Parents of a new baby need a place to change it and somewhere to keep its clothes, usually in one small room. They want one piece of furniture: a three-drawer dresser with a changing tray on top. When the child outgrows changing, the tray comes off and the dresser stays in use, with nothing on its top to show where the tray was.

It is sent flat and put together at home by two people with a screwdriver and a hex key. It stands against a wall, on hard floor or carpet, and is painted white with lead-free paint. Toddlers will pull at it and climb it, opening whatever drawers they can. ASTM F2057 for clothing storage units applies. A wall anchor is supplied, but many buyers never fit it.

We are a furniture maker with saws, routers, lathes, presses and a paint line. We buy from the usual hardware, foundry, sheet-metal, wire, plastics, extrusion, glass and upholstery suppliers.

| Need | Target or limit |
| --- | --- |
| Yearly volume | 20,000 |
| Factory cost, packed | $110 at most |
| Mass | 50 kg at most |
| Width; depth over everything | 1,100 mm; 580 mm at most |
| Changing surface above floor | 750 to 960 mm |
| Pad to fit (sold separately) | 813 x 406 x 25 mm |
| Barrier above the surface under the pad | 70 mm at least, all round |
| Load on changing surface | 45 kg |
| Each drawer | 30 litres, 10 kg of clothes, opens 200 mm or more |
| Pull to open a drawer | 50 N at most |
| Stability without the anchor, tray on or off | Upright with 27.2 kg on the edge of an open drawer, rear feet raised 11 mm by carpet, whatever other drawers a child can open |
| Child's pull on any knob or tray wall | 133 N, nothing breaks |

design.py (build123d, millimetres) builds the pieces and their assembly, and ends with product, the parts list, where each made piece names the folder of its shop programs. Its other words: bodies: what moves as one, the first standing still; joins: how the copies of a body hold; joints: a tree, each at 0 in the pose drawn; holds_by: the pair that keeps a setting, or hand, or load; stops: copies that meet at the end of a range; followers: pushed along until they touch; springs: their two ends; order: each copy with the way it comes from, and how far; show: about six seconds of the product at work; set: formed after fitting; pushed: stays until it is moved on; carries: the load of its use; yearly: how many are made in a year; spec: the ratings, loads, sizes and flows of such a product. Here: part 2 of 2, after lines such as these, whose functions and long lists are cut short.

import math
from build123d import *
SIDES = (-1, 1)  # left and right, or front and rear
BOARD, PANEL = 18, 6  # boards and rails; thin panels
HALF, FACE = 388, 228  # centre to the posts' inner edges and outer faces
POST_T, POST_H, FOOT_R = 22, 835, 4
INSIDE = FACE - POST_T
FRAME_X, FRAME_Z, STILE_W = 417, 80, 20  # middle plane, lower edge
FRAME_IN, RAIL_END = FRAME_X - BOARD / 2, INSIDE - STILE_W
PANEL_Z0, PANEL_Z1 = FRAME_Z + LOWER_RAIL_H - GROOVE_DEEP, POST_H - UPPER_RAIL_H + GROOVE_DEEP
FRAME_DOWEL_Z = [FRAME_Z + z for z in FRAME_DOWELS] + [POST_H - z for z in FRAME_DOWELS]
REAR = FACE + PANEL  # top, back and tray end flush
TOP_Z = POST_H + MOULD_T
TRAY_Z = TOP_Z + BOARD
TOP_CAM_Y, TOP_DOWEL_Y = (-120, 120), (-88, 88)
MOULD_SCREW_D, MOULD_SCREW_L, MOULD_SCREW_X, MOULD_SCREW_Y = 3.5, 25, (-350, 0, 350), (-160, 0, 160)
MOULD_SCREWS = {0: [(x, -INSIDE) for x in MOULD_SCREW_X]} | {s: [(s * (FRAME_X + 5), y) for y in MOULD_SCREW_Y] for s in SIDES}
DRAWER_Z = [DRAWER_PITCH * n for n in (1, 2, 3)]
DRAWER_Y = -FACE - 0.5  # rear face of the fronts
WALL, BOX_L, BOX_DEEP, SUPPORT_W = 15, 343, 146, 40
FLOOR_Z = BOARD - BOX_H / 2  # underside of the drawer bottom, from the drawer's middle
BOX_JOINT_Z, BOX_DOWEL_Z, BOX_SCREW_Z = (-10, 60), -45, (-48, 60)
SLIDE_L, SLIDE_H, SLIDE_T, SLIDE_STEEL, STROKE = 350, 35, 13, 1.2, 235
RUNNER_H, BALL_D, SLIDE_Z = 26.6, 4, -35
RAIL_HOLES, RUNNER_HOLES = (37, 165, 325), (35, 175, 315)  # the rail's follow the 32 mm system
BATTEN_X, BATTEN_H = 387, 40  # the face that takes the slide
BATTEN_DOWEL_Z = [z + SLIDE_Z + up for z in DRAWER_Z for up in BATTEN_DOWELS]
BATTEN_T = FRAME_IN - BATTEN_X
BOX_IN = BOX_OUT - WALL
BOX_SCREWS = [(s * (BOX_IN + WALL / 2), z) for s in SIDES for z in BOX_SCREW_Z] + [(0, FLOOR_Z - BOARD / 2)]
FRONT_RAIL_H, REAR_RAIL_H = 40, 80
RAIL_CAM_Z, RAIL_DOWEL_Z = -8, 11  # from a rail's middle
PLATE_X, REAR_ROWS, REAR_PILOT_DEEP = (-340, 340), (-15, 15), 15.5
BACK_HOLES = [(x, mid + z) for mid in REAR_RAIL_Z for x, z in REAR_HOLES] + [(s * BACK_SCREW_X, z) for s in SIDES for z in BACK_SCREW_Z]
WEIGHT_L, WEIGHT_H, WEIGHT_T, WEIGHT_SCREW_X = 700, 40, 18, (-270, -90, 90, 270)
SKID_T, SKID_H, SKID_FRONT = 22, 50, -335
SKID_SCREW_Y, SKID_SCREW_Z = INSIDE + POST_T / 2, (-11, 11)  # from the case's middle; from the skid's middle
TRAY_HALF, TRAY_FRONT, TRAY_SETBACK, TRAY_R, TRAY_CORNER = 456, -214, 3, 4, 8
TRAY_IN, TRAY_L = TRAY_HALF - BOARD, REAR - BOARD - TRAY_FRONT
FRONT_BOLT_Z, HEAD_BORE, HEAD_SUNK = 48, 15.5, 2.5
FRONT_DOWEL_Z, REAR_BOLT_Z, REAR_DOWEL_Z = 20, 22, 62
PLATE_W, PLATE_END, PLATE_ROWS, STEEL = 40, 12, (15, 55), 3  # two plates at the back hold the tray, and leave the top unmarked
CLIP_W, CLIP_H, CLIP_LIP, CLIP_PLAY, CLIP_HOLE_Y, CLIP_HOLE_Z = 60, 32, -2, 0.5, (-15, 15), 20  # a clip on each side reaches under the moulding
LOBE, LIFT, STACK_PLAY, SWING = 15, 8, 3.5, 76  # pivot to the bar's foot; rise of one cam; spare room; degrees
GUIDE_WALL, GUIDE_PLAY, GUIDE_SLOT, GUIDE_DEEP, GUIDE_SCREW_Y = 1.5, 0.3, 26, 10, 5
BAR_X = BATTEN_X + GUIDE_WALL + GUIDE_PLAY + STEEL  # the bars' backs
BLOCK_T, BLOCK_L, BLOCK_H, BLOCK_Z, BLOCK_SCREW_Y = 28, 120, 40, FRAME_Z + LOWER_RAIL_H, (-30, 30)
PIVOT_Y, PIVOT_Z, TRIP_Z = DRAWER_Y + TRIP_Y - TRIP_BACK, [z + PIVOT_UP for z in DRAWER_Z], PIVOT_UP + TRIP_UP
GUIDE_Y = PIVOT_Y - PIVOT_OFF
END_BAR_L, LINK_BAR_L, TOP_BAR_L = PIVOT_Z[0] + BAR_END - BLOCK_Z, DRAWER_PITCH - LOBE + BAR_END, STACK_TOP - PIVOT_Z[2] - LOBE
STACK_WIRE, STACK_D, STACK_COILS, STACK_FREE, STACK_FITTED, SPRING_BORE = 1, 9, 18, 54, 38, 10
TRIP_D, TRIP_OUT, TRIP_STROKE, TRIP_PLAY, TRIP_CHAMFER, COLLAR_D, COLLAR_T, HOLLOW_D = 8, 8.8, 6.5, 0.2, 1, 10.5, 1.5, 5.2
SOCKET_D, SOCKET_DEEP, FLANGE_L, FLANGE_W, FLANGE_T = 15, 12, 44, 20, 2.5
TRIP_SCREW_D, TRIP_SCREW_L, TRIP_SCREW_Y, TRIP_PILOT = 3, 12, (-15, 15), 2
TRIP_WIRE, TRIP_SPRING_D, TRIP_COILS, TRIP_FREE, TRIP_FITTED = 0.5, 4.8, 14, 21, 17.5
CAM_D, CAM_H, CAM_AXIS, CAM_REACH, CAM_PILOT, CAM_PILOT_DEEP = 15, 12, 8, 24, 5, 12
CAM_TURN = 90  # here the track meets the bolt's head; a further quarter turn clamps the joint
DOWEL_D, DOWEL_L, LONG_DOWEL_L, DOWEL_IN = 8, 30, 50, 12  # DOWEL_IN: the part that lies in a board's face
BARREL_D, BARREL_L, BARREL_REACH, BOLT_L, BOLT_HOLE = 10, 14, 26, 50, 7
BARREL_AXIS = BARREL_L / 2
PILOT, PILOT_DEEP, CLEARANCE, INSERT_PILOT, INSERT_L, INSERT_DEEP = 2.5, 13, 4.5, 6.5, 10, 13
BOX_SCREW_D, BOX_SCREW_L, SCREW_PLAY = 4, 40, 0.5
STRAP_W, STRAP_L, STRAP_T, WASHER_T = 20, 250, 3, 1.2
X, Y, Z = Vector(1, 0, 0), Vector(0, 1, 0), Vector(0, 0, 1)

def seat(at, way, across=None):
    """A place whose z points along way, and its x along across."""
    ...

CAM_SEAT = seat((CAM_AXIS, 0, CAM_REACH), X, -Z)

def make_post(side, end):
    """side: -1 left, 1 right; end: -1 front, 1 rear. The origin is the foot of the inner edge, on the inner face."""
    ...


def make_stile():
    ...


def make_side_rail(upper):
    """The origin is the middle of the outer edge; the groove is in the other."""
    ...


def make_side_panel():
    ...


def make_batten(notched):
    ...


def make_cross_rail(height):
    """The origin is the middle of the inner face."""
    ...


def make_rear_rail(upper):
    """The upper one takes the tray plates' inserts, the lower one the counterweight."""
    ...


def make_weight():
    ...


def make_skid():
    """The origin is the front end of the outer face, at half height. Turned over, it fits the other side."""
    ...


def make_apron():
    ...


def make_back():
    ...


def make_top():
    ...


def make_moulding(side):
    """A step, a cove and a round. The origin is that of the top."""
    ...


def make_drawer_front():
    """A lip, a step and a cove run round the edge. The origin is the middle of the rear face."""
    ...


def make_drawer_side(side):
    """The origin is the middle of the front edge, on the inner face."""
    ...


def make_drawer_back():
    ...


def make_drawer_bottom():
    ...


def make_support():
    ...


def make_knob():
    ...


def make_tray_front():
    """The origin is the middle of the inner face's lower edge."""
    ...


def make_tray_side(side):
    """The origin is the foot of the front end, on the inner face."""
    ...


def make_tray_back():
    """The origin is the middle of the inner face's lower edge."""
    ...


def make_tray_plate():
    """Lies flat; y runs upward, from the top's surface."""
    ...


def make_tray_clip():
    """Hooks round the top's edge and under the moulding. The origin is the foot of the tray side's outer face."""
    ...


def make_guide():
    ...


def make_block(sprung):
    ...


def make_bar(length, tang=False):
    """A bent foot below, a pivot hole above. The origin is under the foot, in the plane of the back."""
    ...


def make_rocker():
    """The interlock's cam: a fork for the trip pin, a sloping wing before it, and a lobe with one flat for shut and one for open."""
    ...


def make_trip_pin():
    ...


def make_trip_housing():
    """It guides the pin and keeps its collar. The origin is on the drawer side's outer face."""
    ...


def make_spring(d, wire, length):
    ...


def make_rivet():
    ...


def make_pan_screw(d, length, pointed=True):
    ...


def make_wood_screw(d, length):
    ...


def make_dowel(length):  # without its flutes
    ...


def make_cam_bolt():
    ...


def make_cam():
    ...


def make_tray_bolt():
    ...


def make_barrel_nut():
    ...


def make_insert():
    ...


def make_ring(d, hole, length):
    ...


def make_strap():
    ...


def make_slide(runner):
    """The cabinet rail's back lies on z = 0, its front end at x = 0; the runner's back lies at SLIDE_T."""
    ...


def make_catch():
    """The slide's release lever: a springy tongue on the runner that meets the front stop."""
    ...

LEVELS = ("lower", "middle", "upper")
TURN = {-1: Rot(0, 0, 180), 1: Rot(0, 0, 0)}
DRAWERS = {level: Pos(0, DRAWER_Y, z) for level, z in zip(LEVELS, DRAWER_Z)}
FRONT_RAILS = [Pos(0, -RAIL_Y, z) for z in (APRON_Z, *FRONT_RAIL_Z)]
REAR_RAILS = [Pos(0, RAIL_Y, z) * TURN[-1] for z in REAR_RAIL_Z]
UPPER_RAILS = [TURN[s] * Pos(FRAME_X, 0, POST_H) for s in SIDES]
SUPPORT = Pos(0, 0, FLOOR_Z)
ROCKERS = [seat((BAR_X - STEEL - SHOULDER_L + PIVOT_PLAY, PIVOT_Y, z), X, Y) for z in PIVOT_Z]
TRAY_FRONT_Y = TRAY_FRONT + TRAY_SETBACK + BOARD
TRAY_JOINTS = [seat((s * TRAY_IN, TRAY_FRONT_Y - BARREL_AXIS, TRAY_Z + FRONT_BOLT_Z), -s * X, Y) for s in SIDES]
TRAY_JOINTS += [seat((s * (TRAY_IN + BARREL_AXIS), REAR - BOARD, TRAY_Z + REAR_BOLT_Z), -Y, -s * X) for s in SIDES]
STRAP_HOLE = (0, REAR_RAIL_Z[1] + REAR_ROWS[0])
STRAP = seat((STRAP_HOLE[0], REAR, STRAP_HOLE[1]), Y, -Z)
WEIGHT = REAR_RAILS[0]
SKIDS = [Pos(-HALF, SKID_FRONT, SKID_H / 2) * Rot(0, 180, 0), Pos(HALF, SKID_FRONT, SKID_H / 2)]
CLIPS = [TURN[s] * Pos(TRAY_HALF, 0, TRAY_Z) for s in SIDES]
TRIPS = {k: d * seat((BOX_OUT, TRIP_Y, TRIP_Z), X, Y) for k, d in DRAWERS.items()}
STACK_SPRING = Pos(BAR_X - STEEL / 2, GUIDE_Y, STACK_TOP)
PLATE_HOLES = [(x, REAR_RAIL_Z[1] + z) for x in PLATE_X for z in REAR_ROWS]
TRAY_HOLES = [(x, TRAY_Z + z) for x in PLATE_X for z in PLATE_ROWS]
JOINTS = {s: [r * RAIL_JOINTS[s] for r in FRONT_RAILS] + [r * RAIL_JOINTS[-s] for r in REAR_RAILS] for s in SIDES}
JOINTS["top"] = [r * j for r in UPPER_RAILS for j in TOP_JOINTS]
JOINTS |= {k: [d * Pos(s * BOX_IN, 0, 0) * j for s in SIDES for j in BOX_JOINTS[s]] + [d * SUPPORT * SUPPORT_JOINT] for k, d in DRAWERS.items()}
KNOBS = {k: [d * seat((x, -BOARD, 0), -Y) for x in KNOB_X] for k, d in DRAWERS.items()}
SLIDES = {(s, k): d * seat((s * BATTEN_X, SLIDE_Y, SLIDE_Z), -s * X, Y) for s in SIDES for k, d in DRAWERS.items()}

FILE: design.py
PLACES = {
    "Cam bolt": JOINTS,
    "Cam": {k: [j * CAM_SEAT * Rot(0, 0, -CAM_TURN) for j in joints] for k, joints in JOINTS.items()},
    "Long dowel": {(s, e): [seat((s * FRAME_X, e * INSIDE, z), -e * Y) for z in FRAME_DOWEL_Z] for s in SIDES for e in SIDES},
    "Dowel": {(s, e): [seat((s * (BATTEN_X + BATTEN_T / 2), e * INSIDE, z), -e * Y) for z in BATTEN_DOWEL_Z] for s in SIDES for e in SIDES}
    | {s: [Pos(0, 0, RAIL_DOWEL_Z - RAIL_CAM_Z) * j for j in JOINTS[s]] for s in SIDES}
    | {"top": [seat((s * (FRAME_IN + CAM_AXIS), y, POST_H), -Z) for s in SIDES for y in TOP_DOWEL_Y]}
    | {k: [d * seat((s * (BOX_IN + WALL / 2), 0, BOX_DOWEL_Z), Y) for s in SIDES] for k, d in DRAWERS.items()}
    | {"tray front": [seat((s * TRAY_IN, TRAY_FRONT_Y - BOARD / 2, TRAY_Z + FRONT_DOWEL_Z), -s * X) for s in SIDES],
       "tray back": [seat((s * (TRAY_IN + BOARD / 2), REAR - BOARD, TRAY_Z + REAR_DOWEL_Z), -Y) for s in SIDES]},
    "Short screw": {(s, k): [p * seat((x, 0, SLIDE_T - SLIDE_STEEL), -Z) for x in RUNNER_HOLES] for (s, k), p in SLIDES.items()},
    "Back screw": {"back": [seat((x, REAR, z), Y) for x, z in BACK_HOLES if (x, z) not in (STRAP_HOLE, *PLATE_HOLES)]}
    | {s: [SLIDES[s, k] * Pos(x, 0, SLIDE_STEEL) for k in LEVELS for x in RAIL_HOLES] for s in SIDES},
    "Plate screw": {"tray": [seat((x, REAR + STEEL, z), Y) for x, z in TRAY_HOLES + PLATE_HOLES]}
    | {("clip", s): [seat((s * (TRAY_HALF + STEEL), y, TRAY_Z + CLIP_HOLE_Z), s * X) for y in CLIP_HOLE_Y] for s in SIDES},
    "Weight screw": {"weight": [WEIGHT * seat((x, WEIGHT_T, 0), Y) for x in WEIGHT_SCREW_X]},
    "Trip screw": {k: [p * Pos(x, 0, FLANGE_T) for x in TRIP_SCREW_Y] for k, p in TRIPS.items()},
    "Box screw": {k: [d * seat((x, BOX_L + WALL, z), Y) for x, z in BOX_SCREWS] for k, d in DRAWERS.items()}
    | {k: [seat((FRAME_IN - BLOCK_T, y, z - BLOCK_H / 2), -X) for y in BLOCK_SCREW_Y] for k, z in (("stop block", BLOCK_Z), ("spring block", POST_H))}
    | {("skid", s): [seat((s * (HALF - SKID_T), e * SKID_SCREW_Y, SKID_H / 2 + z), -s * X) for e in SIDES for z in SKID_SCREW_Z] for s in SIDES},
    "Moulding screw": {"top": [seat((x, y, POST_H), -Z) for row in MOULD_SCREWS.values() for x, y in row]},
    "Knob": KNOBS,
    "Insert": {k: [p * Rot(180, 0, 0) for p in knobs] for k, knobs in KNOBS.items()}
    | {"rail": [seat((x, FACE, z), Y) for x, z in PLATE_HOLES], "tray": [seat((x, REAR, z), Y) for x, z in TRAY_HOLES]}
    | {("tray", s): [seat((s * TRAY_HALF, y, TRAY_Z + CLIP_HOLE_Z), s * X) for y in CLIP_HOLE_Y] for s in SIDES},
    "Knob screw": {k: [p * seat((0, 0, -BOARD), -Z) for p in knobs] for k, knobs in KNOBS.items()},
    "Runner": {k: [SLIDES[s, k] for s in SIDES] for k in LEVELS},
    "Slide catch": {k: [SLIDES[s, k] for s in SIDES] for k in LEVELS},
    "Slide rail": {s: [SLIDES[s, k] for k in LEVELS] for s in SIDES},
}


def places(piece):
    return [p for stage in PLACES[piece].values() for p in stage]

if __name__ == "__main__":
    stile, upper_rail, lower_rail, side_panel = make_stile(), make_side_rail(True), make_side_rail(False), make_side_panel()
    batten, notched_batten, front_rail = make_batten(False), make_batten(True), make_cross_rail(FRONT_RAIL_H)
    front, back, bottom, support, knob = make_drawer_front(), make_drawer_back(), make_drawer_bottom(), make_support(), make_knob()
    left_wall, right_wall, plate = make_drawer_side(-1), make_drawer_side(1), make_tray_plate()
    link_bar, rocker, rivet = make_bar(LINK_BAR_L), make_rocker(), make_rivet()
    trip_pin, trip_housing, trip_spring = make_trip_pin(), make_trip_housing(), make_spring(TRIP_SPRING_D, TRIP_WIRE, TRIP_FITTED)
    cam, cam_bolt, dowel, long_dowel = make_cam(), make_cam_bolt(), make_dowel(DOWEL_L), make_dowel(LONG_DOWEL_L)
    slide_rail, runner, catch, insert = make_slide(False), make_slide(True), make_catch(), make_insert()
    short_screw, back_screw, guide_screw = make_pan_screw(3.5, 13), make_pan_screw(3.5, 19), make_pan_screw(3.5, 9.5)
    box_screw, knob_screw, trip_screw = make_wood_screw(BOX_SCREW_D, BOX_SCREW_L), make_pan_screw(4, 30, False), make_wood_screw(TRIP_SCREW_D, TRIP_SCREW_L)
    tray_bolt, barrel_nut, moulding_screw = make_tray_bolt(), make_barrel_nut(), make_wood_screw(MOULD_SCREW_D, MOULD_SCREW_L)
    plate_screw, weight_screw = make_pan_screw(4, 16, False), make_pan_screw(4.2, 32)
    skid, clip = make_skid(), make_tray_clip()
    assembly = Compound(children=[
        Pos(-HALF, -INSIDE, 0) * make_post(-1, -1),  # Left front post-1
        Pos(-HALF, INSIDE, 0) * make_post(-1, 1),  # Left rear post-1
        Pos(HALF, -INSIDE, 0) * make_post(1, -1),  # Right front post-1
        Pos(HALF, INSIDE, 0) * make_post(1, 1),  # Right rear post-1
        *[Pos(s * FRAME_X, e * RAIL_END, FRAME_Z) * TURN[e] * stile for s in SIDES for e in SIDES],  # Stile
        *[p * upper_rail for p in UPPER_RAILS],  # Upper side rail
        *[TURN[s] * Pos(FRAME_X, 0, FRAME_Z) * lower_rail for s in SIDES],  # Lower side rail
        *[Pos(s * FRAME_X, 0, PANEL_Z0) * side_panel for s in SIDES],  # Side panel
        *[Pos(-BATTEN_X, 0, z + SLIDE_Z) * Rot(0, 180, 0) * batten for z in DRAWER_Z],  # Batten
        *[Pos(BATTEN_X, 0, z + SLIDE_Z) * notched_batten for z in DRAWER_Z],  # Notched batten
        FRONT_RAILS[0] * make_apron(),  # Apron-1
        *[p * front_rail for p in FRONT_RAILS[1:]],  # Front rail
        REAR_RAILS[0] * make_rear_rail(False),  # Lower rear rail-1
        REAR_RAILS[1] * make_rear_rail(True),  # Rear rail-1
        *[p * skid for p in SKIDS],  # Skid
        Pos(0, FACE, FRAME_Z) * make_back(),  # Back-1
        Pos(0, 0, TOP_Z) * make_top(),  # Top-1
        Pos(0, 0, TOP_Z) * make_moulding(0),  # Front moulding-1
        Pos(0, 0, TOP_Z) * make_moulding(-1),  # Left moulding-1
        Pos(0, 0, TOP_Z) * make_moulding(1),  # Right moulding-1
        *[p * moulding_screw for p in places("Moulding screw")],  # Moulding screw
        *[d * front for d in DRAWERS.values()],  # Drawer front
        *[d * Pos(-BOX_IN, 0, 0) * left_wall for d in DRAWERS.values()],  # Left drawer side
        *[d * Pos(BOX_IN, 0, 0) * right_wall for d in DRAWERS.values()],  # Right drawer side
        *[d * Pos(0, BOX_L, 0) * back for d in DRAWERS.values()],  # Drawer back
        *[d * Pos(0, BOX_L / 2, FLOOR_Z) * bottom for d in DRAWERS.values()],  # Drawer bottom
        *[d * SUPPORT * support for d in DRAWERS.values()],  # Bottom support
        *[p * knob for p in places("Knob")],  # Knob
        *[p * insert for p in places("Insert")],  # Insert
        *[p * knob_screw for p in places("Knob screw")],  # Knob screw
        *[p * box_screw for p in places("Box screw")],  # Box screw
        *[p * slide_rail for p in places("Slide rail")],  # Slide rail
        *[p * runner for p in places("Runner")],  # Runner
        *[p * catch for p in places("Slide catch")],  # Slide catch
        Pos(FRAME_IN, 0, BLOCK_Z) * make_block(False),  # Stop block-1
        Pos(FRAME_IN, 0, POST_H) * make_block(True),  # Spring block-1
        Pos(BATTEN_X, GUIDE_Y, BLOCK_Z) * make_guide(),  # Interlock guide-1
        *[seat((BATTEN_X + GUIDE_DEEP - GUIDE_WALL, GUIDE_Y + GUIDE_SCREW_Y, z + SLIDE_Z), -X) * guide_screw for z in DRAWER_Z],  # Guide screw
        Pos(BAR_X, GUIDE_Y, BLOCK_Z) * make_bar(END_BAR_L),  # End bar-1
        *[Pos(BAR_X, GUIDE_Y, z + LOBE) * link_bar for z in PIVOT_Z[:2]],  # Link bar
        Pos(BAR_X, GUIDE_Y, PIVOT_Z[2] + LOBE) * make_bar(TOP_BAR_L, tang=True),  # Top bar-1
        STACK_SPRING * make_spring(STACK_D, STACK_WIRE, STACK_FITTED),  # Stack spring-1
        *[p * rocker for p in ROCKERS],  # Interlock cam
        *[seat((BAR_X - STEEL, PIVOT_Y, z), -X) * rivet for z in PIVOT_Z],  # Rivet
        *[p * trip_pin for p in TRIPS.values()],  # Trip pin
        *[p * trip_housing for p in TRIPS.values()],  # Trip housing
        *[p * Pos(0, 0, -SOCKET_DEEP) * trip_spring for p in TRIPS.values()],  # Trip spring
        *[p * trip_screw for p in places("Trip screw")],  # Trip screw
        Pos(0, TRAY_FRONT_Y, TRAY_Z) * make_tray_front(),  # Tray front-1

        Pos(-TRAY_IN, TRAY_FRONT, TRAY_Z) * make_tray_side(-1),  # Left tray side-1
        Pos(TRAY_IN, TRAY_FRONT, TRAY_Z) * make_tray_side(1),  # Right tray side-1
        Pos(0, REAR - BOARD, TRAY_Z) * make_tray_back(),  # Tray back-1
        *[j * seat((0, 0, sunk - BOARD), -Z) * tray_bolt for j, sunk in zip(TRAY_JOINTS, (HEAD_SUNK, HEAD_SUNK, 0, 0))],  # Tray bolt
        *[j * seat((BARREL_AXIS, 0, BARREL_REACH), X, Z) * barrel_nut for j in TRAY_JOINTS],  # Barrel nut
        *[seat((x, REAR, TRAY_Z), Y, -X) * plate for x in PLATE_X],  # Tray plate
        *[p * plate_screw for p in places("Plate screw")],  # Plate screw
        *[p * clip for p in CLIPS],  # Tray clip
        WEIGHT * make_weight(),  # Counterweight-1
        *[p * weight_screw for p in places("Weight screw")],  # Weight screw
        STRAP * make_strap(),  # Wall strap-1
        STRAP * Pos(0, 0, STRAP_T) * make_ring(16, 4.3, WASHER_T),  # Washer-1
        STRAP * Pos(0, 0, STRAP_T + WASHER_T) * make_pan_screw(4.2, 25),  # Heavy screw-1
        *[p * cam for p in places("Cam")],  # Cam
        *[p * cam_bolt for p in places("Cam bolt")],  # Cam bolt
        *[p * Pos(0, 0, DOWEL_L / 2 - DOWEL_IN) * dowel for p in places("Dowel")],  # Dowel
        *[p * Pos(0, 0, LONG_DOWEL_L / 2 - DOWEL_IN) * long_dowel for p in places("Long dowel")],  # Long dowel
        *[p * short_screw for p in places("Short screw")],  # Short screw
        *[p * back_screw for p in places("Back screw")],  # Back screw
    ])


def copies(piece, *stages):
    """The names of the copies that go in at these stages."""
    keys = [key for key, stage in PLACES[piece].items() for _ in stage]
    return [f"{piece}-{n}" for n, key in enumerate(keys, 1) if key in stages]


def numbered(piece, *numbers):
    return [f"{piece}-{n}" for n in numbers]


def put(names, way, travel=60):
    return {"put": [names] if isinstance(names, str) else names, "from": way, "travel": travel}


def lock_cams(stage, *way_out):
    """Each cam goes in over its bolt's head, and is then turned."""
    steps = []
    for name, place in zip(copies("Cam", stage), PLACES["Cam"][stage]):
        axis = Plane(place).z_dir
        steps.append({"put": [name], "turn": {"at": place.position, "axis": axis, "angle": CAM_TURN}, "path": [axis * 50, *way_out]})
    return steps


def side_frame(s):
    """The copies of one side: posts and stiles (front, rear), rails, panel and battens."""
    hand, n = ("Left", 1) if s < 0 else ("Right", 2)
    return ([f"{hand} front post-1", f"{hand} rear post-1"], numbered("Stile", 2 * n - 1, 2 * n), [f"Lower side rail-{n}", f"Upper side rail-{n}"],
            f"Side panel-{n}", numbered("Batten" if s < 0 else "Notched batten", 1, 2, 3))


def side_joins(s):
    posts, stiles, rails, panel, battens = side_frame(s)
    pairs = [*zip(posts, stiles), (panel, rails[0]), *[(a, b) for a in stiles for b in rails + battens]]
    for end, post in zip(SIDES, posts):
        pairs += [(d, b) for n, d in enumerate(copies("Long dowel", (s, end))) for b in (post, rails[n // 2])]
        pairs += [(d, b) for n, d in enumerate(copies("Dowel", (s, end))) for b in (post, battens[n // 2])]
    return [[a, b, "glue"] for a, b in pairs]


BARS = ["End bar-1", "Link bar-1", "Link bar-2", "Top bar-1"]


def interlock_steps():
    steps = [put("Stop block-1", -X), put(copies("Box screw", "stop block"), -X), put("Interlock guide-1", -X), put(numbered("Guide screw", 1, 2, 3), -X)]
    for n, bar in enumerate(BARS[:3], 1):
        steps += [{"group": f"link {n}", "steps": [{"put": [bar]}, put(f"Interlock cam-{n}", -X), put(f"Rivet-{n}", -X)]}, put(f"@link {n}", Z, 750)]
    return steps + [put(BARS[3], Z, 150), put("Stack spring-1", Z), put("Spring block-1", Z), put(copies("Box screw", "spring block"), -X)]


def side_steps(s):
    """The factory builds each side, with its slide rails and, on the right, the whole interlock."""
    posts, stiles, rails, panel, battens = side_frame(s)
    return [
        {"put": posts[:1]}, put(copies("Long dowel", (s, -1)) + copies("Dowel", (s, -1)), Y), put(stiles[0], Y), put(rails, Y), put(panel, Y, 400),
        put(battens, Y), put(stiles[1], Y), put(copies("Long dowel", (s, 1)) + copies("Dowel", (s, 1)), Y), put(posts[1], Y),
        *(interlock_steps() if s > 0 else []),
        put(copies("Slide rail", s), -s * X), put(copies("Back screw", s), -s * X), put(copies("Cam bolt", s) + copies("Dowel", s), -s * X),
    ]


def drawer_sides(n, level):
    """The factory screws the runners and the sprung trip pin to the drawer's sides."""
    left, right = map(list, zip(copies("Runner", level), copies("Slide catch", level)))
    return [
        {"group": f"{level} trip", "steps": [{"put": [f"Trip housing-{n}"]}, put(f"Trip pin-{n}", -X), put(f"Trip spring-{n}", -X)]},
        {"group": f"{level} left", "steps": [{"put": [f"Left drawer side-{n}"]}, put(left, -X), put(copies("Short screw", (-1, level)), -X)]},
        {"group": f"{level} right", "steps": [{"put": [f"Right drawer side-{n}"]}, put(right, X), put(f"@{level} trip", X),
                                              put(copies("Short screw", (1, level)) + copies("Trip screw", level), X)]},
    ]


def drawer_steps(n, level):
    knobs = [{"group": knob, "steps": [{"put": [knob]}, put(insert, Y)]} for knob, insert in zip(copies("Knob", level), copies("Insert", level))]
    return [
        *drawer_sides(n, level), {"put": [f"Drawer front-{n}"]}, put(copies("Cam bolt", level) + copies("Dowel", level), Y),
        put(f"@{level} left", Y), put(f"@{level} right", Y), put(f"Bottom support-{n}", Y), *lock_cams(level),
        put(f"Drawer bottom-{n}", Y, 370), put(f"Drawer back-{n}", Y), put(copies("Box screw", level), Y),
        *knobs, *[put(f"@{knob}", -Y) for knob in copies("Knob", level)], put(copies("Knob screw", level), Y),
    ]

def push_home(n, level):
    """The finished drawer goes in past its shut cam, whose wing presses the trip pin in."""
    return put(f"@{level} box", -Y, 380) | {"aside": {f"Trip pin-{n}": (0.5 - TRIP_STROKE) * X}}


def drawer_copies(n, level):
    boards = ["Drawer front", "Left drawer side", "Right drawer side", "Drawer back", "Drawer bottom", "Bottom support", "Trip housing", "Trip spring"]
    return [f"{piece}-{n}" for piece in boards] + [name for piece in PLACES for name in copies(piece, level, (-1, level), (1, level))]


def made(material, finish, *names):
    return {name: {"folder": name.lower().replace(" ", "_"), "material": material, "finish": finish} for name in names}


def bought(name, material, grams, **more):
    return {"bought": name, "material": material, "finish": material, "grams": grams} | more


def thread(male, d, pitch, start, end):
    return [{"male": male, "d": d, "pitch": pitch, "from": start, "to": end}]


WHITE = "white paint"
SLIDE = f"two-rail ball-bearing drawer slide 35 x 350 x 12.7, opens {STROKE}, 34 kg, with release lever and hold-in detent"
MOULDINGS = ["Front moulding-1", "Left moulding-1", "Right moulding-1"]
NUMBERED_LEVELS = list(enumerate(LEVELS, 1))

product = {
    "name": "Three-drawer dresser with changing tray",
    "yearly": 20000,
    "pieces": made("pine", WHITE, "Left front post", "Left rear post", "Right front post", "Right rear post", "Stile", "Upper side rail",
                   "Lower side rail", "Front rail", "Front moulding", "Left moulding", "Right moulding", "Skid")
    | made("pine", "pine", "Batten", "Notched batten", "Rear rail", "Lower rear rail", "Bottom support", "Stop block")
    | made("beech", "beech", "Spring block")
    | made("MDF", WHITE, "Side panel", "Apron", "Back", "Top", "Drawer front", "Drawer bottom", "Tray front", "Left tray side", "Right tray side", "Tray back")
    | made("plywood", "plywood", "Left drawer side", "Right drawer side", "Drawer back")
    | made("beech", WHITE, "Knob")
    | made("steel DC01", "zinc steel", "Tray plate", "End bar", "Link bar", "Top bar")
    | made("steel DC01", WHITE, "Tray clip")
    | made("spring steel", "steel", "Stack spring", "Trip spring")
    | made("cold-heading steel C10C", "zinc steel", "Trip pin")
    | made("mild steel S235", WHITE, "Counterweight")
    | {"Rivet": {"folder": "rivet", "material": "cold-heading steel C10C", "finish": "zinc steel", "set": True}}
    | made("aluminium 6063-T6", "aluminium", "Interlock guide")
    | made("acetal (POM)", "white plastic", "Interlock cam", "Trip housing")
    | {
        "Cam": bought("cabinet cam fitting 15 x 12, board 16, for bolt 24 or 34, zinc", "zinc", 7.4),  # one size for the 15 and 18 mm boards
        "Cam bolt": bought("cam connector bolt 24, wood thread, 5 mm hole, for 15 mm cam", "zinc steel", 6.5, threads=thread(True, 6.2, -2.2, [0, 0, -11], [0, 0, 0])),
        "Dowel": bought("wood dowel 8 x 30, beech, fluted", "beech", 1),
        "Long dowel": bought("wood dowel 8 x 50, beech, fluted", "beech", 1.7),
        "Slide rail": bought(SLIDE, "zinc steel", 170),
        "Runner": bought(SLIDE, "zinc steel", 130),
        "Slide catch": bought(SLIDE, "acetal (POM)", 1, finish="black plastic", flexible=True),
        "Insert": bought("screw-in insert nut M4 x 10, wood thread 8, slotted, steel", "zinc steel", 1.9, threads=thread(False, 4, 0.7, [0, 0, -INSERT_L], [0, 0, -2]) + thread(True, 8, -2.5, [0, 0, -INSERT_L], [0, 0, 0])),
        # The tray bolts' heads alone are painted
        "Tray bolt": bought("furniture connector bolt M6 x 50, 4 mm hex socket, zinc steel", "zinc steel", 10.6, finish=WHITE, threads=thread(True, 6, 1, [0, 0, -BOLT_L], [0, 0, 30 - BOLT_L])),
        "Barrel nut": bought("cross dowel barrel nut M6, 10 x 14, slotted, steel", "zinc steel", 6.9, threads=thread(False, 6, 1, [-5, 0, -BARREL_AXIS], [5, 0, -BARREL_AXIS])),
        "Wall strap": bought("anti-tip wall strap kit 20 x 250, polyester webbing, with a 5 x 60 screw and a washer for the wall stud", "fabric", 8, finish="white fabric"),
        "Washer": bought("large or penny washer M4, 16 x 1.2, zinc steel", "zinc steel", 1.8),
        "Short screw": {"bought": "TAPPING 3.5x13"},
        "Back screw": {"bought": "TAPPING 3.5x19"},  # also holds the slides' cabinet rails
        "Guide screw": {"bought": "TAPPING 3.5x9.5"},
        "Plate screw": {"bought": "ISO7045 M4x16"},
        "Weight screw": {"bought": "TAPPING 4.2x32"},
        "Heavy screw": {"bought": "TAPPING 4.2x25"},
        "Box screw": {"bought": "WOOD 4x40"},
        "Moulding screw": {"bought": "WOOD 3.5x25"},
        "Knob screw": {"bought": "ISO7045 M4x30"},
        "Trip screw": {"bought": "WOOD 3x12"},
    },
    "bodies": {"case": []}  # the lowest bar is not fixed to the case but stands loose on the stop block
    | {f"{k} drawer": drawer_copies(n, k) for n, k in NUMBERED_LEVELS}
    | {f"{k} pin": [f"Trip pin-{n}"] for n, k in NUMBERED_LEVELS}
    | {f"{k} cam": [f"Interlock cam-{n}"] for n, k in NUMBERED_LEVELS}
    | {f"{k} bar": [BARS[n], f"Rivet-{n + 1}"] if n < 3 else [BARS[n]] for n, k in NUMBERED_LEVELS},
    "joins": side_joins(-1) + side_joins(1)
    + [[name, "Top-1", "glue"] for name in MOULDINGS]
    + [[dowel, MOULDINGS[1 + n // 2], "glue"] for n, dowel in enumerate(copies("Dowel", "top"))]
    + [["Stop block-1", "Lower side rail-2", "glue"], ["Spring block-1", "Upper side rail-2", "glue"]]
    + [[f"Rivet-{n}", bar, "stake"] for n, bar in enumerate(BARS[:3], 1)],
    "joints": [joint for (n, k), on in zip(NUMBERED_LEVELS, ("case", "lower bar", "middle bar")) for joint in (
        {"name": f"{k} drawer", "type": "slide", "on": "case", "moves": f"{k} drawer", "at": [0, DRAWER_Y, DRAWER_Z[n - 1] + SLIDE_Z], "axis": -Y, "range": [0, STROKE]},
        {"name": f"{k} pin", "type": "slide", "on": f"{k} drawer", "moves": f"{k} pin", "at": TRIPS[k].position, "axis": -X, "range": [0, TRIP_STROKE]},
        {"name": f"{k} cam", "type": "hinge", "on": on, "moves": f"{k} cam", "at": ROCKERS[n - 1].position, "axis": X, "range": [0, SWING],
         "holds_by": [f"Interlock cam-{n}", BARS[n]]},  # the stack spring presses the bar's foot on one of the lobe's flats
        {"name": f"{k} bar", "type": "slide", "on": "case", "moves": f"{k} bar", "at": [BAR_X, GUIDE_Y, PIVOT_Z[n - 1]], "axis": Z, "range": [0, LIFT + STACK_PLAY]})],
    "stops": [{"joint": f"{k} drawer", "at": at, "between": [copies(piece, k)[0], f"Slide rail-{n}"]}
              for n, k in NUMBERED_LEVELS for at, piece in ((0, "Runner"), (STROKE, "Slide catch"))]
    + [{"joint": f"{k} pin", "at": at, "between": [f"Trip pin-{n}", f"{piece}-{n}"]}
       for n, k in NUMBERED_LEVELS for at, piece in ((0, "Trip housing"), (TRIP_STROKE, "Right drawer side"))]
    + [{"joint": "upper bar", "at": LIFT + STACK_PLAY, "between": [BARS[3], "Spring block-1"]}],
    "springs": [{"copy": "Stack spring-1", "from": ["upper bar", STACK_SPRING.position], "to": ["case", STACK_SPRING.position + STACK_FITTED * Z]}]
    + [{"copy": f"Trip spring-{n}", "from": [f"{k} drawer", TRIPS[k].position - SOCKET_DEEP * X], "to": [f"{k} pin", TRIPS[k].position + (TRIP_FITTED - SOCKET_DEEP) * X]}
       for n, k in NUMBERED_LEVELS],
    "followers": [follower for n, k in NUMBERED_LEVELS for follower in (
        {"joint": f"{k} cam", "between": [f"Interlock cam-{n}", f"Trip pin-{n}"], "pushed": True},
        {"joint": f"{k} bar", "between": [BARS[n], f"Interlock cam-{n}"], "toward": -1})],
    "order": [
        {"group": "left side", "steps": side_steps(-1)},
        {"group": "right side", "steps": side_steps(1)},
        {"group": "top", "steps": [{"put": ["Top-1"]}, *[put(name, -Z) for name in MOULDINGS], put(copies("Moulding screw", "top"), -Z),
                                   put(copies("Cam bolt", "top") + copies("Dowel", "top"), -Z)]},
        # The factory fits the counterweight and all inserts
        {"group": "weighted rail", "steps": [{"put": ["Lower rear rail-1"]}, put("Counterweight-1", -Y), put(copies("Weight screw", "weight"), -Y)]},
        {"group": "rear rail", "steps": [{"put": ["Rear rail-1"]}, put(copies("Insert", "rail"), Y)]},
        {"put": ["@left side"]},
        put(["Apron-1", *numbered("Front rail", 1, 2, 3)], X), put("@weighted rail", X), put("@rear rail", X), *lock_cams(-1),
        put("@right side", X), *lock_cams(1),
        *[step for n, s in enumerate(SIDES, 1) for step in (put(f"Skid-{n}", -s * X), put(copies("Box screw", ("skid", s)), -s * X))],
        put("@top", Z), *lock_cams("top", -100 * Z, -400 * Y),
        put("Back-1", Y), put(copies("Back screw", "back"), Y),
        *[step for n, k in NUMBERED_LEVELS for step in ({"group": f"{k} box", "steps": drawer_steps(n, k)}, push_home(n, k))],
        {"group": "tray back", "steps": [{"put": ["Tray back-1"]}, put(copies("Insert", "tray"), Y)]},
        {"group": "tray", "steps": [
            {"put": ["Tray front-1"]}, put(numbered("Barrel nut", 1, 2), Y),
            *[step for s, dowel, wall, n in zip(SIDES, copies("Dowel", "tray front"), ("Left tray side-1", "Right tray side-1"), (1, 2))
              for step in ({"group": wall, "steps": [{"put": [wall]}, put(copies("Insert", ("tray", s)), s * X)]},
                           put(dowel, s * X), put(f"@{wall}", s * X), put(f"Tray bolt-{n}", s * X), put(f"Barrel nut-{n + 2}", -s * X))],
            put(copies("Dowel", "tray back"), Y), put("@tray back", Y), put(numbered("Tray bolt", 3, 4), Y)]},
        put("@tray", Z), put(numbered("Tray plate", 1, 2), Y), put(copies("Plate screw", "tray"), Y),
        *[step for n, s in enumerate(SIDES, 1) for step in (put(f"Tray clip-{n}", s * X), put(copies("Plate screw", ("clip", s)), s * X))],
        put("Wall strap-1", Y), put("Washer-1", Y), put("Heavy screw-1", Y),
    ],
    "show": [{"move": {f"{k} drawer": out}, "seconds": 1} for k in LEVELS[::-1] for out in (STROKE, 0)],
    "carries": [{"on": ["Top-1"], "newtons": 450}] + [{"on": [f"Drawer bottom-{n}"], "newtons": 100} for n in (1, 2, 3)],
    "spec": {"size": [969, 577, 1005], "loads": [  # a pull on a locked drawer; a child on a drawer's edge; a pull on the tray
        {"on": "Knob-5", "newtons": 133, "way": -Y}, {"on": "Drawer front-3", "newtons": 267, "way": -Z}, {"on": "Tray front-1", "newtons": 133, "way": -Y}]},
}
